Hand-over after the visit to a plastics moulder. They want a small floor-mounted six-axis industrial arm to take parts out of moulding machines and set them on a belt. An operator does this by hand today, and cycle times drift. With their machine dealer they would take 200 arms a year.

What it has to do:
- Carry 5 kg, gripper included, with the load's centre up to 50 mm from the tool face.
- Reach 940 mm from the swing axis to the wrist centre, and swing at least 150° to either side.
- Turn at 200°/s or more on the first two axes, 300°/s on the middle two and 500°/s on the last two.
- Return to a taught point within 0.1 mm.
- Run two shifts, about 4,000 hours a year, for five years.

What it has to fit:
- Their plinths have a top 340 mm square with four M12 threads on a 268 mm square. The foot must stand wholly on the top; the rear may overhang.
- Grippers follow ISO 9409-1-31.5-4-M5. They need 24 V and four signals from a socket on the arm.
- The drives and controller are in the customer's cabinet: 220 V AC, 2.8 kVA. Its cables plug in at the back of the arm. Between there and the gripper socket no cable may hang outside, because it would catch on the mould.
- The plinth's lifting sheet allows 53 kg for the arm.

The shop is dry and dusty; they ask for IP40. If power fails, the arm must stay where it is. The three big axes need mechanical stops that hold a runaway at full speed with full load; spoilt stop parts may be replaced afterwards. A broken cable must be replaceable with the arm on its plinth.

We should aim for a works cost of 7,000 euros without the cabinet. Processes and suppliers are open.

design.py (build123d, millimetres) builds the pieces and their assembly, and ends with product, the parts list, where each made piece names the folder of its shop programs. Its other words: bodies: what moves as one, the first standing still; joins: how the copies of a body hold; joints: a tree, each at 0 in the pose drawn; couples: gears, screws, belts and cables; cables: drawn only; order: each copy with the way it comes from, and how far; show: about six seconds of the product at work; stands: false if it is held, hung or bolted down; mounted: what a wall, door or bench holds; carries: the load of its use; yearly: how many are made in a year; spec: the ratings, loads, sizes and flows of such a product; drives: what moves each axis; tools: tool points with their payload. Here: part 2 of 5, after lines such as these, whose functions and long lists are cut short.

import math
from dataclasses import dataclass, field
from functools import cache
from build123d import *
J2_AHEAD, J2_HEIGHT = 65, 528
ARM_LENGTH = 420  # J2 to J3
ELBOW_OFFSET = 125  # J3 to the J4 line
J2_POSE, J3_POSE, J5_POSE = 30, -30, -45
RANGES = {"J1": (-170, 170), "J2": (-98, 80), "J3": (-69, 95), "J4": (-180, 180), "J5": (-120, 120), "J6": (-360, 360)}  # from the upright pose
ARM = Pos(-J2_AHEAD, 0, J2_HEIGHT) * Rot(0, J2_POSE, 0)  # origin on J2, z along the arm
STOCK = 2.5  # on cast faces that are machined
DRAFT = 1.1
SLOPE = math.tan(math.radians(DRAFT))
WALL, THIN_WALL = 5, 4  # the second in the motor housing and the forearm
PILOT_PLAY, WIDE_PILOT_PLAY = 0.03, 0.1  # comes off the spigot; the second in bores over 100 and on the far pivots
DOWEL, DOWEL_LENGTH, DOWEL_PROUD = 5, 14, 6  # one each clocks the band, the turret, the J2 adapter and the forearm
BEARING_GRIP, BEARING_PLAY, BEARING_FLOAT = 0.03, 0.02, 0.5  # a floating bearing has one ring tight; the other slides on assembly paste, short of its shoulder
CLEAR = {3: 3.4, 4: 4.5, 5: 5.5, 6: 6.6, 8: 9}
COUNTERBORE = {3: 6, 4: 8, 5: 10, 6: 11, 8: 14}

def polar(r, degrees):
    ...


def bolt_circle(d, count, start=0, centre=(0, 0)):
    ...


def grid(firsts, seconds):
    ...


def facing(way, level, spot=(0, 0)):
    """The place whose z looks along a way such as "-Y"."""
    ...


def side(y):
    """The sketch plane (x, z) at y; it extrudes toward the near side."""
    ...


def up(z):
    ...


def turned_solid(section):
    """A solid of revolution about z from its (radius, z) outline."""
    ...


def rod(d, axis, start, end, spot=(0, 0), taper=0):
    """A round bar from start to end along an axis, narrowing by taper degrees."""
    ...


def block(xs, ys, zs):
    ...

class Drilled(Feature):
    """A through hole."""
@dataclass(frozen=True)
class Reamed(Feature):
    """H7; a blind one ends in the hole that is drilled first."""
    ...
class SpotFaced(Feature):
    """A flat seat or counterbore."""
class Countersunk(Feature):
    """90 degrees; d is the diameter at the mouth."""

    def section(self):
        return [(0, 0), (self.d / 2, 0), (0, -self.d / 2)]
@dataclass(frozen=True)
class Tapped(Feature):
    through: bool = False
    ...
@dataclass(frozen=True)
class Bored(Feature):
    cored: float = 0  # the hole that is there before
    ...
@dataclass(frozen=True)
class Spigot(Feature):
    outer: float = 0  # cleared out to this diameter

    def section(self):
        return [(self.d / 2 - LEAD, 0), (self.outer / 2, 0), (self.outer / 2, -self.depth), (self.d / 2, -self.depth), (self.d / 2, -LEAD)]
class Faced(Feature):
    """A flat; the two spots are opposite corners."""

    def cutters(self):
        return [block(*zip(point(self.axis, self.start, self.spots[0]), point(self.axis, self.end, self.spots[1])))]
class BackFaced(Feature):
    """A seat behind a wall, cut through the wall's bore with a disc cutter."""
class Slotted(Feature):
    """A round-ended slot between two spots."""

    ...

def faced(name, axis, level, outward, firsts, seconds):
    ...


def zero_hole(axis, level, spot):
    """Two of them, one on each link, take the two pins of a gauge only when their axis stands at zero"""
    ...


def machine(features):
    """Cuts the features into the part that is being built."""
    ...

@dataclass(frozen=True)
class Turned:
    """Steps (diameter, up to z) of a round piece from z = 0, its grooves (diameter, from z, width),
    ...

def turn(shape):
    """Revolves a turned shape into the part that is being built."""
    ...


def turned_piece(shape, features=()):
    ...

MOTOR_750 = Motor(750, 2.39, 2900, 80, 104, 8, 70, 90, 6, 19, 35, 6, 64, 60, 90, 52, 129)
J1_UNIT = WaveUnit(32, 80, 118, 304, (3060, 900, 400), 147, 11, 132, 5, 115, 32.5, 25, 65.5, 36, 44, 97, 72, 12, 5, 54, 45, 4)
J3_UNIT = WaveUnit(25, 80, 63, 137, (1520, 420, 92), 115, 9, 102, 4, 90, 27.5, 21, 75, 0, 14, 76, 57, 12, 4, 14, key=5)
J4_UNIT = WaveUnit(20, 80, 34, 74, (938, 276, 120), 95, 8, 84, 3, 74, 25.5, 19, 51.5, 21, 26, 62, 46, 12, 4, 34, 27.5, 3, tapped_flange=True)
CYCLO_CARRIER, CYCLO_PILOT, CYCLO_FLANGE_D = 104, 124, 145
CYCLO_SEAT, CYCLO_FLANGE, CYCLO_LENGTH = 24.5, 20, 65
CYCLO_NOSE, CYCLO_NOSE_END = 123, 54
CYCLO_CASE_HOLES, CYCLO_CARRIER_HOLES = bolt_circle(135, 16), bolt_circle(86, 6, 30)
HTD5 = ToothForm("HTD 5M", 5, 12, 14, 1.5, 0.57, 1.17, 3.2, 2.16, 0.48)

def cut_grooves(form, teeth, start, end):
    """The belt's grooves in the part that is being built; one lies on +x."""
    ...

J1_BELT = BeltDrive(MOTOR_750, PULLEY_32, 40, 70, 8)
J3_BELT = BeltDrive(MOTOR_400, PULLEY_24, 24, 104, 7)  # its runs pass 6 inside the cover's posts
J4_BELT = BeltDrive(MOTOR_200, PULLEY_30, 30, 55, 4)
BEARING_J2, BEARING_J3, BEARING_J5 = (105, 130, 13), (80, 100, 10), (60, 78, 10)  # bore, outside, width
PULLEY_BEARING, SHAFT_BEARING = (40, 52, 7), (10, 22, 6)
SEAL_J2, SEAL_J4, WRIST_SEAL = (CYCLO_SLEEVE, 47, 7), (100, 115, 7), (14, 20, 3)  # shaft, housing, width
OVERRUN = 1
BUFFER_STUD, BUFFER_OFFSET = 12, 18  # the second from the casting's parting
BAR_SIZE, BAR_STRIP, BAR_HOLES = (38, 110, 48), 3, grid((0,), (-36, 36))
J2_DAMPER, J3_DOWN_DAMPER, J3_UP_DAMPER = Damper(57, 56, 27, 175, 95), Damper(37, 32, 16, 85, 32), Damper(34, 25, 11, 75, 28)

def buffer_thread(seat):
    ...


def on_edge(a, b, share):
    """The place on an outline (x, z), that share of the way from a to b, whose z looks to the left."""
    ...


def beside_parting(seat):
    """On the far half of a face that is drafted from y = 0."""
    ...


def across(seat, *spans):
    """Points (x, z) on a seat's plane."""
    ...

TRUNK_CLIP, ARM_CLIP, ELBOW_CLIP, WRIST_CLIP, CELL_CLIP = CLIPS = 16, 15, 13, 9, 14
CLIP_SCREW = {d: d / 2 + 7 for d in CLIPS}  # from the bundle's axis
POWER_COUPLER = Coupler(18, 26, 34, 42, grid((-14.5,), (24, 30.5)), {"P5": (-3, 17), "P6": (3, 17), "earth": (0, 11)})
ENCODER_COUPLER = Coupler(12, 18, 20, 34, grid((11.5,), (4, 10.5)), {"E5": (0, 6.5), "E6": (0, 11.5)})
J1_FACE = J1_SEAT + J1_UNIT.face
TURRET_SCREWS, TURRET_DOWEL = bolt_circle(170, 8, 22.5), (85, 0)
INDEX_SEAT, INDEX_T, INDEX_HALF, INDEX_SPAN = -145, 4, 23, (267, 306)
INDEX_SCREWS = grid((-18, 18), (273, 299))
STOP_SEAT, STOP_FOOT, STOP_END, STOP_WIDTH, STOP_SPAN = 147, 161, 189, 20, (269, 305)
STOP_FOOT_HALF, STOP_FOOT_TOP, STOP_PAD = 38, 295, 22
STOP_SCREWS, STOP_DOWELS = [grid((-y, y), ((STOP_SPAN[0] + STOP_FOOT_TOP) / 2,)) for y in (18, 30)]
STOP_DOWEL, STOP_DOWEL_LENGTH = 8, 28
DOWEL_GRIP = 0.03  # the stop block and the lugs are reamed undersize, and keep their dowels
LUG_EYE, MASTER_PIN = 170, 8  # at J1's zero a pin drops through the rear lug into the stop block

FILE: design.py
def make_index_plate():
    with BuildPart() as plate:
        with BuildSketch():
            with Locations((0, sum(INDEX_SPAN) / 2)):
                RectangleRounded(2 * INDEX_HALF, INDEX_SPAN[1] - INDEX_SPAN[0], 2)
            with Locations(*INDEX_SCREWS):
                Circle(CLEAR[4] / 2, mode=Mode.SUBTRACT)
            with Locations((0, INDEX_SPAN[1])):  # J1's zero, under the front lug
                SlotCenterToCenter(6, 3, rotation=90, mode=Mode.SUBTRACT)
        extrude(amount=INDEX_T)
    return plate.part


STOP_BLOCK_FEATURES = [
    Drilled("screw holes", "X", STOP_SEAT, STOP_FOOT, STOP_SCREWS, CLEAR[8]),
    Reamed("dowel holes", "X", STOP_SEAT, STOP_FOOT, STOP_DOWELS, STOP_DOWEL - DOWEL_GRIP),
    Reamed("mastering hole", "Z", STOP_SPAN[1], STOP_SPAN[1] - 8, [(LUG_EYE, 0)], MASTER_PIN, blind=True),
]


def stop_block_outline(half, top):
    with BuildSketch(Plane.YZ.offset(STOP_FOOT)) as outline:
        with Locations((0, (STOP_SPAN[0] + top) / 2)):
            RectangleRounded(2 * half, top - STOP_SPAN[0], 3)
    return outline.sketch


def make_stop_block():
    """Its nose meets only the tip of the front lug's pin, 1.5 degrees past each end of J1's range, and its wide foot lies under the pin's way.
    The dowels take the blow's shear and twist; 16 kN pull the nearer screw with 6.5 kN."""
    with BuildPart() as stop:
        extrude(stop_block_outline(STOP_FOOT_HALF, STOP_FOOT_TOP), amount=STOP_SEAT - STOP_FOOT)
        extrude(stop_block_outline(STOP_WIDTH / 2, STOP_SPAN[1]), amount=STOP_END - STOP_FOOT)
        machine(STOP_BLOCK_FEATURES)
    return stop.part


# ---------------------------------------------------------------- J1 output plate and cable tube
PLATE_BASE, PLATE_FLANGE, PLATE_FLOOR, TURRET_SEAT, TURRET_PILOT = J1_FACE - 2, 4, 11, 316, 140
J1_TUBE_D, J1_TUBE_END, J1_TUBE_SCREWS = 34, 212, bolt_circle(52, 3, 15)
BRACKET_AT, BRACKET_HOLES = -42, grid((-14,), (-6.5, 6.5))  # the bracket stands on the near side, and faces the turret's hatch
OUTPUT_PLATE = Turned(
    [(152, PLATE_FLANGE), (186, TURRET_SEAT - PLATE_BASE), (TURRET_PILOT - WIDE_PILOT_PLAY, 15)],
    [(J1_UNIT.output_d, 2), (J1_UNIT.shaft + 3, 4), (J1_TUBE_D + 0.1, PLATE_FLOOR), (131, 15)],
)
OUTPUT_PLATE_FEATURES = [
    Drilled("reducer screws", "Z", 2, PLATE_FLOOR, J1_UNIT.output_threads.spots, CLEAR[5]),
    Drilled("turret screws", "Z", PLATE_FLANGE, TURRET_SEAT - PLATE_BASE, TURRET_SCREWS, CLEAR[6]),
    Reamed("dowel hole", "Z", PLATE_FLANGE, TURRET_SEAT - PLATE_BASE, [TURRET_DOWEL], DOWEL),
    Tapped("tube screws", "Z", 2, PLATE_FLOOR, J1_TUBE_SCREWS, 3, through=True),
    Tapped("bracket screws", "Z", 0, PLATE_FLOOR, [(y, BRACKET_AT + x) for x, y in BRACKET_HOLES], 5, through=True),
]
J1_TUBE_SHOULDER = PLATE_BASE + PLATE_FLOOR - J1_TUBE_END
J1_TUBE = Turned([(J1_TUBE_D, J1_TUBE_SHOULDER), (60, J1_TUBE_SHOULDER + 3)], [(28, J1_TUBE_SHOULDER + 3)])
J1_TUBE_FEATURES = [Drilled("screw holes", "Z", J1_TUBE.length, J1_TUBE_SHOULDER, J1_TUBE_SCREWS, CLEAR[3])]


def make_output_plate():
    return turned_piece(OUTPUT_PLATE, OUTPUT_PLATE_FEATURES)


def make_j1_tube():
    return turned_piece(J1_TUBE, J1_TUBE_FEATURES)


# ---------------------------------------------------------------- pulleys on the hollow reducers
PULLEY_RECESS = 3  # over the reducer's input end
J1_PULLEY = Turned([(HTD5.outside(J1_BELT.driven_teeth), 18)], [(J1_UNIT.input_d, PULLEY_RECESS), (J1_UNIT.bore, 18)], lead=0.3)
# J4's is long, so a bearing beside its teeth takes the belt's pull off the reducer.
J4_JOURNAL = (51.5, 59.5)
J4_PULLEY = Turned(
    [(PULLEY_BEARING[0] - 1.5, J4_JOURNAL[0]), (PULLEY_BEARING[0] + BEARING_PLAY, J4_JOURNAL[1]), (42, 61.5), (HTD5.outside(J4_BELT.driven_teeth), 75.5)],
    [(J4_UNIT.input_d, PULLEY_RECESS), (J4_UNIT.bore, 9), (34, 75.5)],
    lead=0.3,
)


def pulley_holes(shape, unit):
    return [Drilled("screw holes", "Z", PULLEY_RECESS, shape.inside[1][1], unit.input_threads.spots, CLEAR[unit.input_screw])]


def toothed_pulley(shape, unit, drive):
    with BuildPart() as pulley:
        turn(shape)
        cut_grooves(HTD5, drive.driven_teeth, shape.length - HTD5.face, shape.length)
        machine(pulley_holes(shape, unit))
    return pulley.part


def make_j1_pulley():
    return toothed_pulley(J1_PULLEY, J1_UNIT, J1_BELT)


def make_j4_pulley():
    return toothed_pulley(J4_PULLEY, J4_UNIT, J4_BELT)


# ================================================================ turret
RIM_R, RIM_UNDER, RIM_TOP, RIM_INNER = 150, 326, 351, 138
LIP_R, FLOOR_UNDER, FLOOR_TOP = 138, 321, 332  # the floor dips into the band as a labyrinth; rim and band are both faced, 0.8 apart, which keeps a 1 mm wire out
LEDGE, LEDGE_HALF, LEDGE_FLAT, LEDGE_CORNER = 438, 86, 54, 12
SHOULDER_R, SHOULDER_HALF, SHOULDER_EDGE = 80, 62, 9
TURRET_BOSS_D, TURRET_FACE = 141, 66
J2_SPOT = (-J2_AHEAD, J2_HEIGHT)
ADAPTER_D, ADAPTER_FLANGE, ADAPTER_PILOT, ADAPTER_T, ADAPTER_RECESS = 132, 12, 108, 20, 3
ADAPTER_SCREWS, ADAPTER_DOWEL = bolt_circle(118, 8, 22.5), (-59, 0)
ADAPTER_SEAT, NEAR_RING_END, FAR_RING_END, RING_D = ADAPTER_FLANGE - TURRET_FACE, -42, 48, 152  # both rings are cast out to the shell
J2_BEARING_SEAT, J2_BEARING_CORE = TURRET_FACE - BEARING_J2[2], BEARING_J2[1] - 6
LUG_SEAT, LUG_END, LUG_HALF, LUG_UNDER = 146, 189, 32, 330
LUG_SCREWS, LUG_DOWELS = [grid((-y, y), (339.5,)) for y in (24, 13)]
LUG_DOWEL, LUG_DOWEL_LENGTH, LUG_PAD = 10, 32, 24  # two dowels locate each lug, and take the twist of J1's stop
ARM_HALF = 56  # half the upper arm's thickness
# Leaning back, the arm's web lands on a buffer
J2_BUFFER_SEAT = ARM * Rot(0, RANGES["J2"][1] + OVERRUN - J2_POSE, 0) * Pos(ARM_HALF + J2_DAMPER.height, 0, 134) * Rot(0, -90, 0)
BAR_RIBS = [(38, 20, 28), (65, 32, 58)]  # behind the wall that the bar buffer meets: how far under J2, how deep in the middle and at the rings
# The hatch in the far flank opens the trunk's clip and the earth point to fingers and a long driver
PORT_AT, PORT_FACE, PORT_FRAME, PORT_CORNER = (0, 391), 134, 8, 7
PORT, PORT_COVER, PORT_COVER_T, PORT_SCREWS = (86, 50), (104, 68), 2, grid((-46, 46), (-28, 28))
TURRET_EARTH, TURRET_EARTH_FACE = (36, PORT_AT[1] + 6), 118
BUTTRESS_TOP, RIM_EDGE, RIM_BLEND = 22, 8, 6
GUIDE_AT, GUIDE_SEAT, GUIDE_SCREWS = (-J2_AHEAD, J2_HEIGHT - 36), 43, grid((-16, 16), (-9.5,))  # of the harness, under the motor
GUIDE_FOOT = J2_HEIGHT - 75, J2_HEIGHT - 63  # of the guide's posts: thick enough to feed them from the far ring

TURRET_FEATURES = [
    faced("seat on the output plate", "Z", TURRET_SEAT, -1, (-98, 98), (-98, 98)),
    Bored("pilot of the output plate", "Z", TURRET_SEAT, FLOOR_TOP, [(0, 0)], TURRET_PILOT, cored=TURRET_PILOT - 5, fit=True),
    Tapped("turret screws", "Z", TURRET_SEAT, FLOOR_TOP, TURRET_SCREWS, 6, through=True),
    Reamed("dowel of the output plate", "Z", TURRET_SEAT, TURRET_SEAT + DOWEL_PROUD + 1, [TURRET_DOWEL], DOWEL, blind=True),
    Spigot("rim's underside and labyrinth", "Z", FLOOR_UNDER, RIM_UNDER, [(0, 0)], 2 * LIP_R, outer=2 * RIM_R + 4),
    Bored("near face", "Y", -TURRET_FACE - STOCK, -TURRET_FACE, [J2_SPOT], TURRET_BOSS_D + 4, cored=ADAPTER_PILOT - 5),
    Bored("recess for the adapter", "Y", -TURRET_FACE, ADAPTER_SEAT, [J2_SPOT], ADAPTER_D + 0.5, cored=ADAPTER_PILOT - 5),
    Bored("pilot of the adapter", "Y", ADAPTER_SEAT, NEAR_RING_END, [J2_SPOT], ADAPTER_PILOT, cored=ADAPTER_PILOT - 5, fit=True),
    Tapped("adapter screws", "Y", ADAPTER_SEAT, NEAR_RING_END, [(J2_SPOT[0] + x, J2_SPOT[1] + z) for x, z in ADAPTER_SCREWS], 6, through=True),
    Reamed("dowel of the adapter", "Y", ADAPTER_SEAT, NEAR_RING_END, [(J2_SPOT[0] + ADAPTER_DOWEL[0], J2_SPOT[1])], DOWEL),
    Slotted("way to the grease plug", "Y", -TURRET_FACE, ADAPTER_SEAT, [(r - J2_AHEAD, J2_HEIGHT) for r in (ADAPTER_D / 2, SHOULDER_R + 2)], 16),
    Bored("far face", "Y", TURRET_FACE + STOCK, TURRET_FACE, [J2_SPOT], TURRET_BOSS_D + 4, cored=J2_BEARING_CORE),
    Bored("bearing seat", "Y", TURRET_FACE, J2_BEARING_SEAT, [J2_SPOT], BEARING_J2[1] - BEARING_GRIP, cored=J2_BEARING_CORE, fit=True),
    *[Faced("seat of the lug", "X", s * (RIM_R + 0.5), s * LUG_SEAT, [(-38, RIM_UNDER - 1), (38, RIM_TOP + 1)]) for s in (-1, 1)],
    *[Tapped("lug screws", "X", s * LUG_SEAT, s * (LUG_SEAT - LUG_PAD), LUG_SCREWS, 6, through=True) for s in (-1, 1)],
    *[Reamed("dowels of the lug", "X", s * LUG_SEAT, s * (LUG_SEAT - LUG_DOWEL_LENGTH / 2 - 0.5), LUG_DOWELS, LUG_DOWEL, blind=True, jig=True) for s in (-1, 1)],
    faced("seat of the cover", "Y", PORT_FACE, 1, (-PORT_COVER[0] / 2 - 5, PORT_COVER[0] / 2 + 5), (PORT_AT[1] - PORT_COVER[1] / 2 - 1, PORT_AT[1] + PORT_COVER[1] / 2 + 4)),
    Tapped("cover screws", "Y", PORT_FACE, PORT_FACE - 8, [(x, PORT_AT[1] + z) for x, z in PORT_SCREWS], 4),
    Tapped("earth", "Y", TURRET_EARTH_FACE, TURRET_EARTH_FACE - 8, [TURRET_EARTH], 4, through=True),
    buffer_thread(beside_parting(J2_BUFFER_SEAT)),
    Tapped("guide screws", "Y", GUIDE_SEAT, GUIDE_SEAT - 9, [(GUIDE_AT[0] + x, GUIDE_AT[1] + z) for x, z in GUIDE_SCREWS], 3, through=True, jig=True),
    zero_hole("X", SHOULDER_R - J2_AHEAD, (46, J2_HEIGHT)),
]


def ledge_outline(front, back, half, flat, corner, z):
    """A crescent on each side of the neck. Its front and back fall away from the parting with the neck's draft."""
    middle, run, edges = (front + back) / 2, (back - front) / 2 - flat * SLOPE - corner, []
    sweep = 2 * math.degrees(math.atan2(run, half - flat - corner)) - 90  # of a corner, until the side's arc touches it
    for s, end in ((1, back), (-1, front)):
        on = lambda way, k, turn: Vector(middle + way * run, k * s * flat, z) + Vector(way * polar(corner, turn)[0], k * s * polar(corner, turn)[1], 0)
        edges += [
            Edge.make_three_point_arc(on(s, -1, sweep), on(s, -1, sweep / 2), on(s, -1, 0)),
            Edge.make_line(on(s, -1, 0), (end, 0, z)),
            Edge.make_line((end, 0, z), on(s, 1, 0)),
            Edge.make_three_point_arc(on(s, 1, 0), on(s, 1, sweep / 2), on(s, 1, sweep)),
            Edge.make_three_point_arc(on(s, 1, sweep), (middle, s * half, z), on(-s, 1, sweep)),
        ]
    return Wire(edges)


def turret_sweep(circle_r, circle_x, low, ledge):
    """From the round rim up to the ledge."""
    turns = [-57, -5, 0, 5, 57, 123, 175, 180, 185, 237, 303]  # where the rim runs the way that the ledge does
    on_circle = lambda a: Vector(*polar(circle_r, a), low) + Vector(circle_x, 0, 0)
    rim = Wire([Edge.make_three_point_arc(on_circle(a), on_circle((a + b) / 2), on_circle(b)) for a, b in zip(turns, turns[1:])])
    return Solid.make_loft([rim, ledge], ruled=True)


def lollipop(r, spot, reach):
    """A circle drawn out along z as far as reach, on the plane y = 0."""
    with BuildSketch(side(0)) as outline:
        with Locations(spot):
            Circle(r)
        with Locations((spot[0], (spot[1] + reach) / 2)):
            Rectangle(2 * r, abs(reach - spot[1]))
    return outline.sketch


def crowned(outline, half):
    """An outline on y = 0, drawn to both sides with draft."""
    with BuildPart() as body:
        extrude(outline, amount=half, taper=DRAFT)
        mirror(about=Plane.XZ)
    return body.part


def side_edges(part, half):
    return [e for e in part.edges() if all(abs(abs((e @ t).Y) - half) < 0.01 for t in (0, 0.5, 1))]


def buttress(wall):
    """Behind the neck, under the buffer"""
    front, back = across(J2_BUFFER_SEAT * up(-BUTTRESS_TOP * wall / WALL), -80, J2_DAMPER.foot / 2 + 4 - 1.6 * wall)
    with BuildSketch(side(0)) as outline:
        Polygon(front, (front[0], RIM_TOP + 4), (back[0], RIM_TOP + 4), back, align=None)
        fillet(outline.vertices().sort_by_distance((back[0], back[1], 0))[0], 3)
    return crowned(outline.sketch, BUFFER_OFFSET + J2_DAMPER.foot / 2 + 2 - wall)


def bar_rib(under, middle, ends):
    front = -J2_AHEAD - SHOULDER_R
    near, far = (front + ends, NEAR_RING_END), (front + ends, FAR_RING_END)
    with BuildPart() as rib:
        with BuildSketch(Plane.XY.offset(J2_HEIGHT - under)):
            with BuildLine():
                Polyline(near, (front + ends, -SHOULDER_HALF), (front, -SHOULDER_HALF), (front, SHOULDER_HALF), (front + ends, SHOULDER_HALF), far)
                SagittaArc(near, far, ends - middle)
            make_face()
        extrude(amount=4, both=True)
    return rib.part


def port_outline(y, size, corner, drop=0):
    """Round the hatch's middle, and drawn down by drop."""
    with BuildSketch(side(y)) as outline:
        with Locations((PORT_AT[0], PORT_AT[1] - drop / 2)):
            RectangleRounded(size[0], size[1] + drop, corner)
    return outline.sketch


@cache
def turret_outside():
    with BuildPart() as neck:
        add(crowned(lollipop(SHOULDER_R, J2_SPOT, LEDGE - 3), SHOULDER_HALF))
        fillet([e for e in side_edges(neck.part, SHOULDER_HALF) if e.center().Z > LEDGE], SHOULDER_EDGE)
    with BuildPart() as skin:
        ledge = ledge_outline(-J2_AHEAD - SHOULDER_R, SHOULDER_R - J2_AHEAD, LEDGE_HALF, LEDGE_FLAT, LEDGE_CORNER, LEDGE - 3)
        add(turret_sweep(RIM_INNER, 0, RIM_TOP - 1, ledge))
        extrude(Face(ledge), amount=5, dir=(0, 0, 1))
        with BuildSketch(Plane.YZ):  # the ledges fall outward
            Polygon((-99, LEDGE - 1.5), (0, LEDGE + 1.5), (99, LEDGE - 1.5), (99, LEDGE + 9), (-99, LEDGE + 9), align=None)
        extrude(amount=200, both=True, mode=Mode.SUBTRACT)
        with BuildSketch(Plane.XZ) as rim:
            hub = [(0, TURRET_SEAT - STOCK), (93, TURRET_SEAT - STOCK), (100, FLOOR_UNDER)]
            lip = [(LIP_R + STOCK, FLOOR_UNDER), (LIP_R + STOCK + 1, RIM_UNDER - STOCK), (RIM_R, RIM_UNDER - STOCK)]
            Polygon(*hub, *lip, (RIM_R, RIM_TOP - 0.8), (RIM_INNER - 12, RIM_TOP + 2.5), (0, RIM_TOP + 2.5), align=None)
            fillet(rim.vertices().sort_by_distance((RIM_R, RIM_TOP, 0))[0], RIM_EDGE)
        revolve(axis=Axis.Z)
        fillet([e for e in skin.edges() if all(abs((e @ t).Z - RIM_TOP) < 2.4 and math.hypot((e @ t).X, (e @ t).Y) < RIM_INNER + 1 for t in (0, 0.5, 1))], RIM_BLEND)
        add([neck.part, buttress(0)])
        extrude(port_outline(PORT_FACE + STOCK, [size + 2 for size in PORT_COVER], PORT_CORNER, drop=16), amount=PORT_FACE + STOCK - BUFFER_OFFSET, taper=-DRAFT)
        add([rod(TURRET_BOSS_D, "Y", s * (SHOULDER_HALF - 1), s * (TURRET_FACE + STOCK), J2_SPOT, taper=2) for s in (-1, 1)])
    return skin.part


@cache
def turret_room():
    floor, inner = FLOOR_TOP, SHOULDER_HALF - WALL
    with BuildPart() as room:
        add(turret_sweep(134, 2, RIM_TOP - 6, ledge_outline(-139.7, 12, LEDGE_HALF - 3, LEDGE_FLAT - 1, LEDGE_CORNER - 3, LEDGE - 7)))
        add(rod(2 * 134, "Z", floor, RIM_TOP - 6, (2, 0)))
        with BuildPart(mode=Mode.PRIVATE) as neck:
            add(crowned(lollipop(SHOULDER_R - WALL - 0.5, J2_SPOT, LEDGE - 12), inner))
            fillet([e for e in side_edges(neck.part, inner) if e.center().Z > LEDGE], SHOULDER_EDGE - WALL)
        add([neck.part, buttress(WALL)])
        add([rod(RING_D, "Y", -inner - 1, NEAR_RING_END, J2_SPOT), rod(RING_D, "Y", inner + 1, FAR_RING_END, J2_SPOT)], mode=Mode.SUBTRACT)
        extrude(port_outline(PORT_FACE - PORT_FRAME, [size + 2 - 2 * WALL for size in PORT_COVER], 14), amount=PORT_FACE - PORT_FRAME - FAR_RING_END + WALL)
        extrude(port_outline(PORT_FACE + STOCK, PORT, 12), amount=PORT_FRAME + STOCK + 1)
        x, z = TURRET_EARTH
        add(block((x - 7, PORT_COVER[0] / 2), (TURRET_EARTH_FACE - 8, TURRET_EARTH_FACE), (z - 7, z + 7)), mode=Mode.SUBTRACT)  # ear of the earth point
        add([block((s * RIM_INNER, s * (LUG_SEAT - LUG_PAD)), (-LUG_HALF, LUG_HALF), (floor, RIM_TOP - 2)) for s in (-1, 1)], mode=Mode.SUBTRACT)  # behind the lugs
        add(rod(TURRET_PILOT - 5, "Z", TURRET_SEAT - STOCK, floor))
        add([rod(ADAPTER_PILOT - 5, "Y", 0, -TURRET_FACE - STOCK, J2_SPOT), rod(J2_BEARING_CORE, "Y", 0, TURRET_FACE + STOCK, J2_SPOT)])
        x, z = J2_SPOT
        add([bar_rib(*sizes) for sizes in BAR_RIBS], mode=Mode.SUBTRACT)
        for s in (-1, 1):  # posts of the guide
            xs = x + s * 11, x + s * 22
            add([block(xs, (GUIDE_SEAT - 9, GUIDE_SEAT), (GUIDE_FOOT[0], z - 42.5)), block(xs, (GUIDE_SEAT, SHOULDER_HALF), GUIDE_FOOT)], mode=Mode.SUBTRACT)
        add(block((x + 68, x + SHOULDER_R), (40, SHOULDER_HALF), (z - 6, z + 6)), mode=Mode.SUBTRACT)  # behind the zero hole
    return room.part


def make_turret():
    with BuildPart() as turret:
        add(turret_outside())
        add(turret_room(), mode=Mode.SUBTRACT)
        machine(TURRET_FEATURES)
    return turret.part


# The front lug carries J1's stop pin, and is of a steel that bends far. The drive's 304 N m is 1.8 kN on it. In a crash at full speed (128 J)
# the sleeve is crushed, and the pin, pushed 22 under its root's radius, bends by 23 degrees at 11 to 16 kN. The lug is then changed.
LUG_TOP, LUG_HEAD_SEAT, LUG_CORNER, LUG_EDGE = RIM_TOP - 0.5, LUG_END - 6.5, 3, 2
STOP_PIN, STOP_PIN_END, STOP_PIN_ROOT, STOP_SLEEVE = 16, 297, 3, 30
STOP_SLEEVE_LENGTH = LUG_UNDER - STOP_PIN_ROOT - STOP_PIN_END
LUG_BOSS, LUG_BOSS_END = 36, STOP_SPAN[1] + 2  # under the rear lug: it leads the mastering pin down to the stop block
LUG_FEATURES = [
    SpotFaced("heads", "X", LUG_END, LUG_HEAD_SEAT, LUG_SCREWS, COUNTERBORE[6]),
    Drilled("screw holes", "X", LUG_END, LUG_SEAT, LUG_SCREWS, CLEAR[6]),
    Reamed("dowel holes", "X", LUG_SEAT, LUG_SEAT + LUG_DOWEL_LENGTH / 2, LUG_DOWELS, LUG_DOWEL - DOWEL_GRIP, blind=True),
]
FRONT_LUG_FEATURES = [*LUG_FEATURES, Tapped("thread for a transport brace", "Z", LUG_TOP, LUG_TOP - 10, [(LUG_EYE, 0)], 8)]
REAR_LUG_FEATURES = [*LUG_FEATURES, Reamed("mastering hole", "Z", LUG_TOP, LUG_BOSS_END, [(LUG_EYE, 0)], MASTER_PIN)]


def lug_outline():
    with BuildSketch(Plane.XY.offset(LUG_UNDER)) as outline:
        with Locations(((LUG_SEAT + LUG_END) / 2, 0)):
            RectangleRounded(LUG_END - LUG_SEAT, 2 * LUG_HALF, LUG_CORNER)
    return outline.sketch


def stop_pin_outline(d):
    with BuildSketch(Plane.XY.offset(LUG_UNDER)) as outline:
        with Locations((LUG_EYE, 0)):
            Circle(d / 2)
    return outline.sketch


def lug_boss_outline():
    with BuildSketch(Plane.XY.offset(LUG_UNDER)) as outline:
        with Locations((LUG_END - LUG_BOSS / 2, 0)):
            RectangleRounded(LUG_BOSS, LUG_BOSS, LUG_CORNER)
    return outline.sketch


def make_front_lug():
    with BuildPart() as lug:
        extrude(lug_outline(), amount=LUG_TOP - LUG_UNDER)
        fillet(lug.edges().group_by(Axis.Z)[-1], LUG_EDGE)
        extrude(stop_pin_outline(STOP_PIN), amount=STOP_PIN_END - LUG_UNDER)
        fillet(lug.edges().filter_by(GeomType.CIRCLE).sort_by_distance((LUG_EYE, 0, LUG_UNDER))[0], STOP_PIN_ROOT)
        machine(FRONT_LUG_FEATURES)
    return lug.part


def make_rear_lug():
    with BuildPart() as lug:
        extrude(lug_outline(), amount=LUG_TOP - LUG_UNDER)
        fillet(lug.edges().group_by(Axis.Z)[-1], LUG_EDGE)
        extrude(lug_boss_outline(), amount=LUG_BOSS_END - LUG_UNDER)
        machine(REAR_LUG_FEATURES)
    return lug.part


def make_stop_sleeve():
    """It is stretched over the pin."""
    return turned_piece(Turned([(STOP_SLEEVE, STOP_SLEEVE_LENGTH)], [(STOP_PIN - 0.5, STOP_SLEEVE_LENGTH)]))


GUIDE_BORE, GUIDE_WALL, GUIDE_LENGTH, GUIDE_EAR, GUIDE_SLIT = 16.6, 2, 45, 3, 7

def make_j2_guide():
    """It stands still with the motor, and keeps the harness 2 clear of the turning sleeve. The leads go in through the slit"""
    r, flare, motor = GUIDE_BORE / 2, 4, (0, GUIDE_AT[1] - J2_HEIGHT)
    with BuildPart() as guide:
        with BuildSketch():
            with Locations((0, -GUIDE_SCREWS[0][1])):
                SlotCenterToCenter(2 * GUIDE_SCREWS[1][0], 7)
        extrude(amount=GUIDE_EAR)
        add(turned_solid([(0, 0), (r + flare + GUIDE_WALL, 0), (r + GUIDE_WALL, 8), (r + GUIDE_WALL, GUIDE_LENGTH), (0, GUIDE_LENGTH)]))
        add(turned_solid([(0, 0), (r + flare, 0), (r, 8), (r, GUIDE_LENGTH - 3), (r + 0.8, GUIDE_LENGTH), (0, GUIDE_LENGTH)]), mode=Mode.SUBTRACT)
        add([rod(MOTOR_750.brake_d + 2, "Z", 0, 8, motor), block((-GUIDE_SLIT / 2, GUIDE_SLIT / 2), (-GUIDE_BORE, 0), (0, GUIDE_LENGTH))], mode=Mode.SUBTRACT)
        add(rod(MOTOR_750.encoder_d + 1, "Z", 0, GUIDE_LENGTH, motor), mode=Mode.SUBTRACT)
        machine([Drilled("screw holes", "Z", GUIDE_EAR, 0, [(x, -z) for x, z in GUIDE_SCREWS], CLEAR[3])])
    return guide.part


# J2 adapter: the reducer's carrier sits in one face, the motor on the other
ADAPTER_HEAD_SEAT, CARRIER_BOLT_SEAT = 6.5, 11.5
GREASE_ROOM, GREASE_WAY, GREASE_WAY_AT, GREASE_PLUG_SEAT = 5.5, 4, 6.5, ADAPTER_D / 2 - 1  # the room lies between the carrier and the seal
J2_ADAPTER = Turned(
    [(ADAPTER_D, ADAPTER_FLANGE), (ADAPTER_PILOT - WIDE_PILOT_PLAY, ADAPTER_T)],
    [(CYCLO_CARRIER, ADAPTER_RECESS), (SEAL_J2[1], ADAPTER_RECESS + GREASE_ROOM + SEAL_J2[2]), (40, ADAPTER_T - 3), (MOTOR_750.pilot, ADAPTER_T)],
    lead=0.3,
)
J2_ADAPTER_FEATURES = [
    SpotFaced("heads", "Z", 0, ADAPTER_HEAD_SEAT, ADAPTER_SCREWS, COUNTERBORE[6]),
    Drilled("adapter screws", "Z", 0, ADAPTER_FLANGE, ADAPTER_SCREWS, CLEAR[6]),
    Reamed("dowel hole", "Z", 0, ADAPTER_FLANGE, [ADAPTER_DOWEL], DOWEL),
    SpotFaced("heads of the carrier bolts", "Z", ADAPTER_T, CARRIER_BOLT_SEAT, CYCLO_CARRIER_HOLES, COUNTERBORE[8]),
    Drilled("carrier bolts", "Z", CARRIER_BOLT_SEAT, ADAPTER_RECESS, CYCLO_CARRIER_HOLES, CLEAR[8]),
    Tapped("motor screws", "Z", ADAPTER_RECESS, ADAPTER_T, MOTOR_750.holes, 6, through=True),
]
GREASE_OUTLET = [
    SpotFaced("seat of the grease plug", "X", ADAPTER_D / 2, GREASE_PLUG_SEAT, [(0, GREASE_WAY_AT)], 14),
    Tapped("grease plug", "X", GREASE_PLUG_SEAT, GREASE_PLUG_SEAT - 8, [(0, GREASE_WAY_AT)], 6),
    Drilled("grease way", "X", GREASE_PLUG_SEAT - 8, SEAL_J2[1] / 2 - 1, [(0, GREASE_WAY_AT)], GREASE_WAY),
]


def make_j2_adapter():
    return turned_piece(J2_ADAPTER, J2_ADAPTER_FEATURES + GREASE_OUTLET)


# J2 lid: the case's screws hold it over the reducer's open side
# With the adapter's plug out, grease goes in at the lid's nipple and through the whole reducer, until it comes out behind the shoulder.
LID_BORE, LID_FLANGE, LID_FLOOR, LID_T = 10, 14, 22, 27  # 4 of metal lie between the bore's floor and the flange's face
LID_ROOM, LID_PORTS = CYCLO_CARRIER + 3, [(0, -42)]
J2_LID = Turned([(CYCLO_FLANGE_D, LID_FLANGE), (LID_ROOM + 2 * WALL, LID_T)], [(CYCLO_NOSE, LID_BORE), (LID_ROOM, LID_FLOOR), (0, LID_T)])
J2_LID_FEATURES = [Drilled("case screws", "Z", 0, LID_FLANGE, CYCLO_CASE_HOLES, CLEAR[6]), Tapped("grease nipple", "Z", LID_T, LID_FLOOR, LID_PORTS, 6, through=True)]


def make_j2_lid():
    return turned_piece(J2_LID, J2_LID_FEATURES)


# ================================================================ upper arm
ARM_LOW_R, ARM_HIGH_R = 80.5, 70
ARM_LOW_BLEND, ARM_HIGH_BLEND = 170, 80
ARM_NEAR, ARM_FAR, CHEEK_GAP = -108, 84, 69.5  # the covers' seats, and half the gap between the cheeks
WEB_LOW, WEB_HIGH, WEB_CREST = 105, 336, 344  # the bar buffer stands out below the first, the web's lower edge
WEB_UNDER = (0, WEB_LOW), (-ARM_HALF + 3, 117)
WEB_FRONT_SLOPE, WEB_REAR_SLOPE = ((-95, 273), (-30, WEB_HIGH - 0.4)), ((7.5, WEB_CREST), (30, 262))
# Leaning forward, the bar lands flat on the turret's front. It stands in a cored pocket under the web, with room to bulge
BAR_AT = Rot(0, -RANGES["J2"][0] + OVERRUN, 0) * Pos(-SHOULDER_R - BAR_SIZE[2], 0, -41) * Rot(0, 90, 0)
POCKET_SPAN, POCKET_HALF, POCKET_ROOF = (-50, 8), 62, 11
J3_UP_BUFFER_AT = on_edge(*WEB_REAR_SLOPE, 0.28) * Pos(0, BUFFER_OFFSET, 0)
NEAR_FLOOR, FAR_FLOOR, SLEEVE_SEAT = -76, 75.5, 77
J3_SPOT = (0, ARM_LENGTH)
ELBOW_FACE = 67
J2_CARRIER_FACE = ADAPTER_RECESS - TURRET_FACE
J2_CASE_SEAT = J2_CARRIER_FACE - CYCLO_SEAT
J3_FACE = 2 - ELBOW_FACE
J3_BACK = J3_FACE - J3_UNIT.face
J3_SEAT = J3_BACK + J3_UNIT.flange
ARM_COVER_DEPTH, ARM_COVER_EDGE, COVER_WALL = 43, 24, 3.6
ARM_COVER_SCREWS = grid((-31, 31), (95, 333))
J3_PLATE_SLOTS = grid((-38, 38), (-41, 41))  # from the motor's axis, along and across the belt
J3_PLATE_SCREWS = [(y, ARM_LENGTH - J3_BELT.centres - x) for x, y in J3_PLATE_SLOTS]
ARM_CLIP_AT = 150, 280
ARM_CLIP_SCREWS, ARM_EARTH = [(CLIP_SCREW[d], z) for d, z in zip((ARM_CLIP, ELBOW_CLIP), ARM_CLIP_AT)], (-34, ARM_CLIP_AT[1])
J2_SLEEVE_PILOT, J2_SLEEVE_FLANGE, J2_SLEEVE_CIRCLE = 112, 135, 124
J3_SLEEVE_PILOT, J3_SLEEVE_FLANGE, J3_SLEEVE_CIRCLE = 86, 110, 98
CHEEK_BREAK = CHEEK_GAP - 0.5

ARM_FEATURES = [
    faced("seat of the near cover", "Y", ARM_NEAR, -1, (-83, 83), (-83, ARM_LENGTH + 73)),
    Bored("J2 reducer seat", "Y", J2_CASE_SEAT - STOCK, J2_CASE_SEAT, [(0, 0)], CYCLO_FLANGE_D + 2, cored=CYCLO_PILOT - 5),
    Bored("J2 reducer pilot", "Y", J2_CASE_SEAT, -CHEEK_BREAK, [(0, 0)], CYCLO_PILOT, cored=CYCLO_PILOT - 5, fit=True),
    Tapped("J2 case screws", "Y", J2_CASE_SEAT, -CHEEK_BREAK, CYCLO_CASE_HOLES, 6, through=True),
    Bored("J3 reducer seat", "Y", J3_SEAT - STOCK, J3_SEAT, [J3_SPOT], J3_UNIT.flange_d + 6, cored=J3_UNIT.body - 5),
    Bored("J3 reducer pilot", "Y", J3_SEAT, -CHEEK_BREAK, [J3_SPOT], J3_UNIT.body, cored=J3_UNIT.body - 5, fit=True),
    Tapped("J3 flange screws", "Y", J3_SEAT, -CHEEK_BREAK, J3_UNIT.flange_spots(J3_SPOT), J3_UNIT.screw, through=True),
    Tapped("J3 motor plate screws", "Y", ARM_NEAR, ARM_NEAR + 13, J3_PLATE_SCREWS, 5),
    Tapped("near cover screws", "Y", ARM_NEAR, ARM_NEAR + 10, ARM_COVER_SCREWS, 4),
    faced("seat of the far cover", "Y", ARM_FAR, 1, (-83, 83), (-83, ARM_LENGTH + 73)),
    Bored("J2 sleeve seat", "Y", SLEEVE_SEAT + STOCK, SLEEVE_SEAT, [(0, 0)], J2_SLEEVE_FLANGE + 6, cored=J2_SLEEVE_PILOT - 5),
    Bored("J2 sleeve pilot", "Y", SLEEVE_SEAT, CHEEK_BREAK, [(0, 0)], J2_SLEEVE_PILOT, cored=J2_SLEEVE_PILOT - 5, fit=True),
    Tapped("J2 sleeve screws", "Y", SLEEVE_SEAT, CHEEK_BREAK, bolt_circle(J2_SLEEVE_CIRCLE, 6), 5, through=True),
    Bored("J3 sleeve seat", "Y", SLEEVE_SEAT + STOCK, SLEEVE_SEAT, [J3_SPOT], J3_SLEEVE_FLANGE + 6, cored=J3_SLEEVE_PILOT - 5),
    Bored("J3 sleeve pilot", "Y", SLEEVE_SEAT, CHEEK_BREAK, [J3_SPOT], J3_SLEEVE_PILOT, cored=J3_SLEEVE_PILOT - 5, fit=True),
    Tapped("J3 sleeve screws", "Y", SLEEVE_SEAT, CHEEK_BREAK, bolt_circle(J3_SLEEVE_CIRCLE, 6, centre=J3_SPOT), 5, through=True),
    Tapped("far cover screws", "Y", ARM_FAR, ARM_FAR - 9, ARM_COVER_SCREWS, 4),
    Tapped("harness clips", "Y", ARM_FAR, FAR_FLOOR, ARM_CLIP_SCREWS, 5, through=True),
    Tapped("earth", "Y", ARM_FAR, FAR_FLOOR, [ARM_EARTH], 4, through=True),
    Tapped("bar buffer screws", "Z", 0, -POCKET_ROOF, BAR_HOLES, 6, through=True, jig=True, frame=BAR_AT),
    buffer_thread(J3_UP_BUFFER_AT),
    zero_hole("X", ARM_LOW_R, (SLEEVE_SEAT, 0)),
    zero_hole("X", ARM_HIGH_R, (SLEEVE_SEAT, ARM_LENGTH)),
]


def arm_outline(y, inset=0):
    half = ARM_HALF - inset
    with BuildSketch(side(y)) as outline:
        Circle(ARM_LOW_R - inset)
        with Locations(J3_SPOT):
            Circle(ARM_HIGH_R - inset)
        Rectangle(2 * half, ARM_LENGTH, align=(Align.CENTER, Align.MIN))
        for low, high, blend in ((20, 100, ARM_LOW_BLEND), (ARM_LENGTH - 100, ARM_LENGTH - 20, ARM_HIGH_BLEND)):
            fillet([v for v in outline.vertices() if low < v.Y < high and abs(abs(v.X) - half) < 0.01], blend + inset)
    return outline.sketch


FORK_FILLET, FORK_EDGE = 5, 3


def cut_fork(part, profile, half, across):
    """Takes out the room between two cheeks: a profile (x, z), with draft to both sides of the parting x = 0 or z = 0."""
    wide, off_parting, sides = half + 100 * SLOPE, lambda p: abs(p.X if across == "X" else p.Z) > 0.1, []
    for s in (-1, 1):
        with BuildPart() as gap:
            with BuildSketch(side(wide + 1)) as outline:
                Polygon(*profile, align=None)
                fillet([v for v in outline.vertices() if part.is_inside((v.X, 0, v.Y)) and off_parting(Vector(v.X, 0, v.Y))], 8)
            extrude(amount=2 * wide + 2)
            with BuildSketch(Plane.XY if across == "X" else Plane.ZY):
                Polygon((0, -half), (s * 100, -wide), (s * 100, wide), (0, half), align=None)
            extrude(amount=700, both=True, mode=Mode.INTERSECT)
            fillet([e for e in gap.edges() if abs((e % 0).Y) < 0.5 and off_parting(e @ 0.5) and any(part.is_inside(e @ t) for t in (0.02, 0.98))], FORK_FILLET)
        sides.append(gap.part)
    forked, skin, fork = part - sides, Shell(part.faces()), Shell((sides[0] + sides[1]).faces())
    return forked.fillet(FORK_EDGE, [e for e in forked.edges() if max(skin.distance_to(e @ 0.5), fork.distance_to(e @ 0.5)) < 0.001])


@cache
def arm_outside():
    middle, front = WEB_UNDER
    low_fork = [(-95, 140), front, middle, (ARM_HALF - 6, WEB_LOW + 1), (95, 150), (95, -95), (-95, -95)]
    high_fork = [*WEB_FRONT_SLOPE, (-WEB_REAR_SLOPE[0][0], WEB_CREST), (0, WEB_CREST + 0.2), *WEB_REAR_SLOPE, (81, 238), (95, 500), (-95, 500)]
    with BuildPart() as skin:
        extrude(arm_outline(ARM_FAR + STOCK), amount=ARM_FAR - ARM_NEAR + 2 * STOCK)
    return cut_fork(cut_fork(skin.part, low_fork, CHEEK_GAP, "X"), high_fork, CHEEK_GAP, "X")


def bar_pocket(wall=0, roof=0):
    """Its roof is the bar's seat; with wall and roof, the metal round it."""
    with BuildPart() as pocket:
        with BuildSketch(Plane.XY.offset(WEB_LOW - 5)):
            with Locations((sum(POCKET_SPAN) / 2, 0)):
                RectangleRounded(POCKET_SPAN[1] - POCKET_SPAN[0] + 2 * wall, 2 * (POCKET_HALF + 4 * wall), 6)
        extrude(amount=2 * BAR_SIZE[2])
        split(bisect_by=Plane(BAR_AT * up(-roof)))
        fillet(pocket.faces().sort_by(Axis.Z)[-1].edges(), 3)
    return pocket.part


def boss_to_wall(spot, d, wall_at, start, end):
    """A round boss along y, tied to the wall that lies at x = wall_at."""
    return [rod(d, "Y", start, end, spot), block((spot[0], wall_at), (start, end), (spot[1] - d / 3, spot[1] + d / 3))]


@cache
def arm_room():
    near, far, inner = ARM_NEAR - STOCK, ARM_FAR + STOCK, ARM_HALF - WALL
    with BuildPart() as room:
        extrude(arm_outline(NEAR_FLOOR, WALL), amount=NEAR_FLOOR - near)
        extrude(arm_outline(far, WALL), amount=far - FAR_FLOOR)
        with BuildSketch(side(FAR_FLOOR)) as web:
            Polygon((-inner, WEB_LOW + 25), (0, WEB_LOW + 7), (inner, WEB_LOW + 7), (inner, 246), (26, 258), (3.7, WEB_CREST - WALL), (-9, WEB_CREST - WALL), (-28, WEB_HIGH - WALL), (-inner, 309), align=None)
            fillet(web.vertices(), 4)
        extrude(amount=FAR_FLOOR - NEAR_FLOOR)
        add(bar_pocket(WALL, POCKET_ROOF) & block((-ARM_LOW_R, ARM_LOW_R), (NEAR_FLOOR, FAR_FLOOR), (0, ARM_LENGTH)), mode=Mode.SUBTRACT)
        pads = [
            rod(2 * ARM_LOW_R, "Y", NEAR_FLOOR + 1, J2_CASE_SEAT - STOCK),
            rod(J3_UNIT.flange_d + 2, "Y", NEAR_FLOOR + 1, J3_SEAT - STOCK, J3_SPOT),
            rod(J2_SLEEVE_FLANGE + 2, "Y", FAR_FLOOR - 1, SLEEVE_SEAT + STOCK),
            rod(J3_SLEEVE_FLANGE + 2, "Y", FAR_FLOOR - 1, SLEEVE_SEAT + STOCK, J3_SPOT),
        ]
        add(pads, mode=Mode.SUBTRACT)
        add(block((-ARM_HALF, ARM_HALF), (BUFFER_OFFSET - 7, BUFFER_OFFSET + 7), (303, WEB_CREST)), mode=Mode.SUBTRACT)  # ribs behind the stops
        add([block((33, ARM_HALF), (y - 4, y + 4), (WEB_LOW, 170)) for y in (BUFFER_OFFSET - 12, BUFFER_OFFSET + 12)], mode=Mode.SUBTRACT)
        add([block((r - 10, r), (FAR_FLOOR - 1, far), (z - 6, z + 6)) for r, z in ((ARM_LOW_R, 0), (ARM_HIGH_R, ARM_LENGTH))], mode=Mode.SUBTRACT)  # behind the zero holes
        for spot in ARM_COVER_SCREWS:
            add(boss_to_wall(spot, 11, math.copysign(ARM_LOW_R, spot[0]), NEAR_FLOOR + 1, near), mode=Mode.SUBTRACT)
            add(boss_to_wall(spot, 11, math.copysign(ARM_LOW_R, spot[0]), FAR_FLOOR - 4, far), mode=Mode.SUBTRACT)
        for spot in J3_PLATE_SCREWS:
            add(boss_to_wall(spot, 13, math.copysign(ARM_HALF, spot[0]), ARM_NEAR + 19, near), mode=Mode.SUBTRACT)
        add([block((-ARM_HALF, ARM_HALF), (FAR_FLOOR, far), (z - 7, z + 7)) for z in ARM_CLIP_AT], mode=Mode.SUBTRACT)  # bridges for the harness
        for s, low, high in ((-1, CYCLO_PILOT, J3_UNIT.body), (1, J2_SLEEVE_PILOT, J3_SLEEVE_PILOT)):
            add([rod(d - 5, "Y", s * CHEEK_GAP, near if s < 0 else far, spot) for d, spot in ((low, (0, 0)), (high, J3_SPOT))])
    return room.part


def make_upper_arm():
    with BuildPart() as arm:
        add(arm_outside())
        add([arm_room(), bar_pocket()], mode=Mode.SUBTRACT)
        machine(ARM_FEATURES)
    return arm.part


# One cover serves both cheeks; its rim is y = 0.
COVER_STOCK, COVER_SINK = 2, 0.4
ARM_COVER_FEATURES = [
    faced("rim", "Y", 0, 1, (-83, 83), (-83, ARM_LENGTH + 73)),
    Drilled("screw holes", "Y", -ARM_COVER_DEPTH, 0, ARM_COVER_SCREWS, CLEAR[4]),
    Countersunk("heads", "Y", -ARM_COVER_DEPTH, 0, ARM_COVER_SCREWS, 9 + 2 * COVER_SINK),
]


def arm_cover_dome(inset):
    with BuildPart() as dome:
        extrude(arm_outline(COVER_STOCK, inset), amount=ARM_COVER_DEPTH + COVER_STOCK - inset, taper=DRAFT)
        fillet(dome.faces().sort_by(Axis.Y)[0].edges(), ARM_COVER_EDGE - inset)
    return dome.part


@cache
def arm_cover_room():
    with BuildPart() as room:
        add(arm_cover_dome(COVER_WALL))
        for spot in ARM_COVER_SCREWS:  # posts
            add(rod(10, "Y", -ARM_COVER_DEPTH, COVER_STOCK, spot, taper=DRAFT), mode=Mode.SUBTRACT)
            add(block((spot[0], math.copysign(ARM_LOW_R, spot[0])), (-ARM_COVER_DEPTH, -2), (spot[1] - 1.8, spot[1] + 1.8)), mode=Mode.SUBTRACT)
    return room.part


def make_arm_cover():
    with BuildPart() as cover:
        add(arm_cover_dome(0))
        add(arm_cover_room(), mode=Mode.SUBTRACT)
        machine(ARM_COVER_FEATURES)
    return cover.part


# Hollow pivots of the far cheek; their play lets them line up with the reducers. Two screws jack each out of its bearing
SLEEVE_FLANGE_T = 5
J3_BEARING_SEAT = ELBOW_FACE - BEARING_J3[2]


def sleeve_shape(bearing, seat, pilot, flange):
    """The bearing's inner side is z = 0."""
    bore, _, width = bearing
    under = SLEEVE_SEAT - seat
    return Turned([(bore - BEARING_PLAY, width + BEARING_FLOAT), (pilot - WIDE_PILOT_PLAY, under), (flange, under + SLEEVE_FLANGE_T)], [(bore - 8, under + SLEEVE_FLANGE_T)])


def sleeve_features(shape, circle):
    top, under = shape.length, shape.length - SLEEVE_FLANGE_T
    return [Drilled("screw holes", "Z", top, under, bolt_circle(circle, 6), CLEAR[5]), Tapped("jacking threads", "Z", top, under, bolt_circle(circle, 2, 90), 5, through=True)]


J2_SLEEVE = sleeve_shape(BEARING_J2, J2_BEARING_SEAT, J2_SLEEVE_PILOT, J2_SLEEVE_FLANGE)
J3_SLEEVE = sleeve_shape(BEARING_J3, J3_BEARING_SEAT, J3_SLEEVE_PILOT, J3_SLEEVE_FLANGE)
J2_SLEEVE_FEATURES, J3_SLEEVE_FEATURES = sleeve_features(J2_SLEEVE, J2_SLEEVE_CIRCLE), sleeve_features(J3_SLEEVE, J3_SLEEVE_CIRCLE)


def make_j2_sleeve():
    return turned_piece(J2_SLEEVE, J2_SLEEVE_FEATURES)


def make_j3_sleeve():
    return turned_piece(J3_SLEEVE, J3_SLEEVE_FEATURES)


# ================================================================ elbow
NOSE_R, NOSE_FACE, ELBOW_SEAM, ELBOW_END = 63, -112, 95, 147
BULGE_AT, BULGE_LOW, BULGE_HIGH, BULGE_R = 66, -8, 14, 42  # centres of the two far corners, from the J4 line
SEAM_LOW, END_LOW = -4, 7  # toward the back the lower corner rises, and clears the far cheek while J3's buffer is squeezed
BULGE_GROWTH = [0.03, 0.03, 0.03, 0.035, 0.07, 0.17, 0.3, 0.44, 0.58, 0.72, 0.86, 0.96, 1, 1]  # share of it, every 10 mm from the nose
NECK_R, NECK_HALF = 70, 56
J4_SPOT = (0, ELBOW_OFFSET)
J4_SEAT, BULKHEAD_END = -92, -82
J4_FACE = J4_SEAT - J4_UNIT.face
# The robot is lifted by a plate on the two pads: with J2 8 degrees forward and the forearm level, its centre of mass hangs 560 below them
ELBOW_PAD_TOP, ELBOW_PAD_XS, ELBOW_PAD_YS = ELBOW_OFFSET + 66, (-3.5, 66.5), (-23, 47)
NOTCH_XS, NOTCH_YS, NOTCH_WIDTH, NOTCH_FLOOR = (-100, -86), (-34, -22), 5, ELBOW_OFFSET + 55.5
J4_MOTOR_TURN = 2.6  # the motor lies a little above the J4 line
J4_BELT_AT = J4_SEAT - J4_UNIT.input_end - PULLEY_RECESS + J4_PULLEY.length - HTD5.face / 2
J4_DRIVE = facing("-X", J4_BELT_AT, J4_SPOT) * Rot(0, 0, -J4_MOTOR_TURN)
J4_PLATE_SLOTS, MOTOR_PLATE_T = grid((-9, 9), (-37.5, 37.5)), 5
J4_PLATE_SEAT = (J4_DRIVE * J4_BELT.motor_face).position.X - MOTOR_PLATE_T
J4_PLATE_SCREWS = [tuple((J4_DRIVE * J4_BELT.motor_face * Pos(*spot)).position)[1:] for spot in J4_PLATE_SLOTS]
ELBOW_COVER_SCREWS = [(y, ELBOW_OFFSET + z) for y, z in ((-38, -38), (-38, 38), (14, -52), (14, 53), (101.5, 3))]
J3_HEAD_SEAT = -58
ELBOW_RIB, ELBOW_CLIP_AT = (31, 39), (-22, 72.5)  # the ribs' two faces, and where the harness is clamped
ELBOW_CLIP_SCREW, ELBOW_EARTH = (ELBOW_CLIP_AT[0] + CLIP_SCREW[ELBOW_CLIP], ELBOW_CLIP_AT[1]), (10, 87)
COUPLERS_AT, COUPLER_RIB = {POWER_COUPLER: (-20, 102), ENCODER_COUPLER: (-46, 108)}, (108, 137)  # they lie 11 apart
COUPLER_SCREWS = [(at[0] + y, at[1] + z) for c, at in COUPLERS_AT.items() for y, z in c.holes]
PULLEY_RING = [J4_BELT_AT + HTD5.face / 2 - J4_PULLEY.length + z for z in J4_JOURNAL]  # round the J4 pulley's bearing
# J3's stops: the buffer under the nose meets the web's front slope, and an anvil behind the neck meets the buffer on its rear slope
ARM_SEEN = [(up(ARM_LENGTH) * Rot(0, end + math.copysign(OVERRUN, end), 0)).inverse() for end in RANGES["J3"]]
J3_DOWN_SEAT = ARM_SEEN[0] * on_edge(*WEB_FRONT_SLOPE, 0.8) * up(J3_DOWN_DAMPER.height) * Rot(0, 180, 0)
J3_ANVIL = ARM_SEEN[1] * J3_UP_BUFFER_AT * up(J3_UP_DAMPER.height)

ELBOW_FEATURES = [
    Bored("near face", "Y", -ELBOW_FACE - STOCK, -ELBOW_FACE, [(0, 0)], 2 * NECK_R, cored=40),
    Bored("pilot of the J3 output", "Y", -ELBOW_FACE, J3_FACE, [(0, 0)], J3_UNIT.output_d, cored=40, fit=True),
    Drilled("J3 output screws", "Y", J3_FACE, 1 - NECK_HALF, J3_UNIT.output_threads.spots, CLEAR[4]),
    Bored("far face", "Y", ELBOW_FACE + STOCK, ELBOW_FACE, [(0, 0)], 2 * NECK_R - 2, cored=95),
    Bored("bearing seat", "Y", ELBOW_FACE, J3_BEARING_SEAT, [(0, 0)], BEARING_J3[1] - BEARING_GRIP, cored=95, fit=True),
    SpotFaced("heads of the J3 output screws", "Y", 1 - NECK_HALF, J3_HEAD_SEAT, J3_UNIT.output_threads.spots, 9),
    faced("nose", "X", NOSE_FACE, -1, (-66, 68), (ELBOW_OFFSET - 66, ELBOW_OFFSET + 66)),
    Bored("seal seat", "X", NOSE_FACE, NOSE_FACE + SEAL_J4[2] + 0.5, [J4_SPOT], SEAL_J4[1], cored=SEAL_J4[0] - 2, fit=True),
    Bored("J4 reducer seat", "X", NOSE_FACE + SEAL_J4[2] + 0.5, J4_SEAT, [J4_SPOT], SEAL_J4[0] + 3, cored=J4_UNIT.body - 5),
    Bored("J4 reducer pilot", "X", J4_SEAT, BULKHEAD_END, [J4_SPOT], J4_UNIT.body, cored=J4_UNIT.body - 5, fit=True),
    Bored("seat of the pulley's bearing", "X", *PULLEY_RING, [J4_SPOT], PULLEY_BEARING[1] + BEARING_PLAY, cored=PULLEY_BEARING[1] - 5, fit=True),
    BackFaced("heads of the J4 flange screws", "X", BULKHEAD_END + STOCK, BULKHEAD_END, [J4_SPOT], J4_UNIT.flange_d - 2),
    Drilled("J4 flange screws", "X", J4_SEAT, BULKHEAD_END, J4_UNIT.flange_spots(J4_SPOT), CLEAR[J4_UNIT.screw]),
    faced("seat of the cover", "X", ELBOW_SEAM, 1, (-66, 111), (ELBOW_OFFSET - 66, ELBOW_OFFSET + 66)),
    Tapped("cover screws", "X", ELBOW_SEAM, ELBOW_SEAM - 10, ELBOW_COVER_SCREWS, 4),
    SpotFaced("seats of the J4 motor plate", "X", J4_PLATE_SEAT + 1.5, J4_PLATE_SEAT, J4_PLATE_SCREWS, 14),
    Tapped("J4 motor plate screws", "X", J4_PLATE_SEAT, J4_PLATE_SEAT - 9, J4_PLATE_SCREWS, 4, jig=True),
    Tapped("harness clip", "X", ELBOW_RIB[1], ELBOW_RIB[0], [ELBOW_CLIP_SCREW], 5, through=True, jig=True),
    Tapped("earth", "X", ELBOW_RIB[1], ELBOW_RIB[0], [ELBOW_EARTH], 4, through=True, jig=True),
    Tapped("coupler screws", "X", ELBOW_RIB[1], ELBOW_RIB[0], COUPLER_SCREWS, 3, through=True, jig=True),
    Drilled("way of a J4 flange screw", "X", ELBOW_RIB[1], ELBOW_RIB[0], [(-J4_UNIT.circle / 2, ELBOW_OFFSET)], 7, jig=True),
    buffer_thread(beside_parting(J3_DOWN_SEAT)),
    zero_hole("X", NECK_R - 1.5, (61.5, 0)),
    zero_hole("Y", NOSE_R + 1.5, (NOSE_FACE + 12, ELBOW_OFFSET)),
    faced("pads", "Z", ELBOW_PAD_TOP, 1, (-15, 78), (-34, 58)),
    Tapped("threads for lifting and the user's fittings", "Z", ELBOW_PAD_TOP, ELBOW_PAD_TOP - 8, grid(ELBOW_PAD_XS, ELBOW_PAD_YS), 5),
    *[Slotted("notch", "Z", ELBOW_OFFSET + NOSE_R, NOTCH_FLOOR, grid((x,), NOTCH_YS), NOTCH_WIDTH) for x in NOTCH_XS],
]


def elbow_section(x, share, inset=0, low=BULGE_LOW):
    """Across the motor housing: round on the near side, drawn out to two corners on the far side by a share of the bulge."""
    corner = NOSE_R + (BULGE_R - NOSE_R) * share - inset
    circles = [((0, 0), NOSE_R - inset), ((BULGE_AT * share, low * share), corner), ((BULGE_AT * share, BULGE_HIGH * share), corner)]
    normals = [math.degrees(math.atan2(b[1] - a[1], b[0] - a[0]) - math.acos((ra - rb) / math.dist(a, b))) for (a, ra), (b, rb) in zip(circles, circles[1:] + circles[:1])]
    on = lambda k, turn: Vector(x, *circles[k % 3][0]) + Vector(0, *polar(circles[k % 3][1], turn)) + Vector(0, 0, ELBOW_OFFSET)
    edges = []
    for k in range(3):
        first = normals[k - 1]
        last = first + (normals[k] - first) % 360
        edges += [Edge.make_three_point_arc(on(k, first), on(k, (first + last) / 2), on(k, last)), Edge.make_line(on(k, last), on(k + 1, last))]
    return Wire(edges)


def motor_housing(inset):
    start = NOSE_FACE - STOCK + 0.6 * inset
    sections = [elbow_section(start + 10 * k, share, inset) for k, share in enumerate(BULGE_GROWTH)]
    with BuildPart() as housing:
        add(Solid.make_loft(sections))
        add(Solid.make_loft([sections[-1], elbow_section(ELBOW_SEAM + STOCK, 1, inset, SEAM_LOW)], ruled=True))
    return housing.part


@cache
def elbow_outside():
    with BuildPart() as neck:
        add(crowned(lollipop(NECK_R, (0, 0), ELBOW_OFFSET - 12), NECK_HALF))
        fillet([e for e in side_edges(neck.part, NECK_HALF) if e.center().Z < ELBOW_OFFSET - 20], 5)
    with BuildPart() as skin:
        add(motor_housing(0))
        add(neck.part)
        add([rod(2 * NECK_R - 3, "Y", s * (NECK_HALF - 6), s * (ELBOW_FACE + STOCK), taper=DRAFT) for s in (-1, 1)])
        with BuildSketch(side(0)) as gussets:
            for (x0, z0), (x1, z1) in (across(J3_DOWN_SEAT, -26, 21), across(J3_ANVIL, -22, 7.5)):
                Polygon((x0, z0), (x1, z1), (x1, ELBOW_OFFSET - 45), (x0, ELBOW_OFFSET - 45), align=None)
        extrude(gussets.sketch, amount=2 * BUFFER_OFFSET, dir=(0, 1, 0), taper=DRAFT)
        with BuildSketch(Plane.XY.offset(ELBOW_OFFSET + 45)):
            near, far = ELBOW_PAD_YS
            for x in ELBOW_PAD_XS:
                with Locations((x, near), (x, far)):
                    Circle(6)
                Polygon((x - 6, near), (x + 6, near), (x + 6.8, 0), (x + 6, far), (x - 6, far), (x - 6.8, 0), align=None)
        extrude(amount=ELBOW_PAD_TOP + STOCK - ELBOW_OFFSET - 45)
    return skin.part


def cover_posts(start, end, d):
    """Round the cover's screws; they run into the wall"""
    with BuildPart() as posts:
        with BuildSketch(Plane.YZ.offset(start)):
            for spot, outward in zip(ELBOW_COVER_SCREWS, (225, 135, 270, 90, 0)):
                with Locations(Pos(*spot) * Rot(0, 0, outward) * Pos(6, 0)):
                    SlotCenterToCenter(12, d)
        extrude(amount=end - start)
    return posts.part
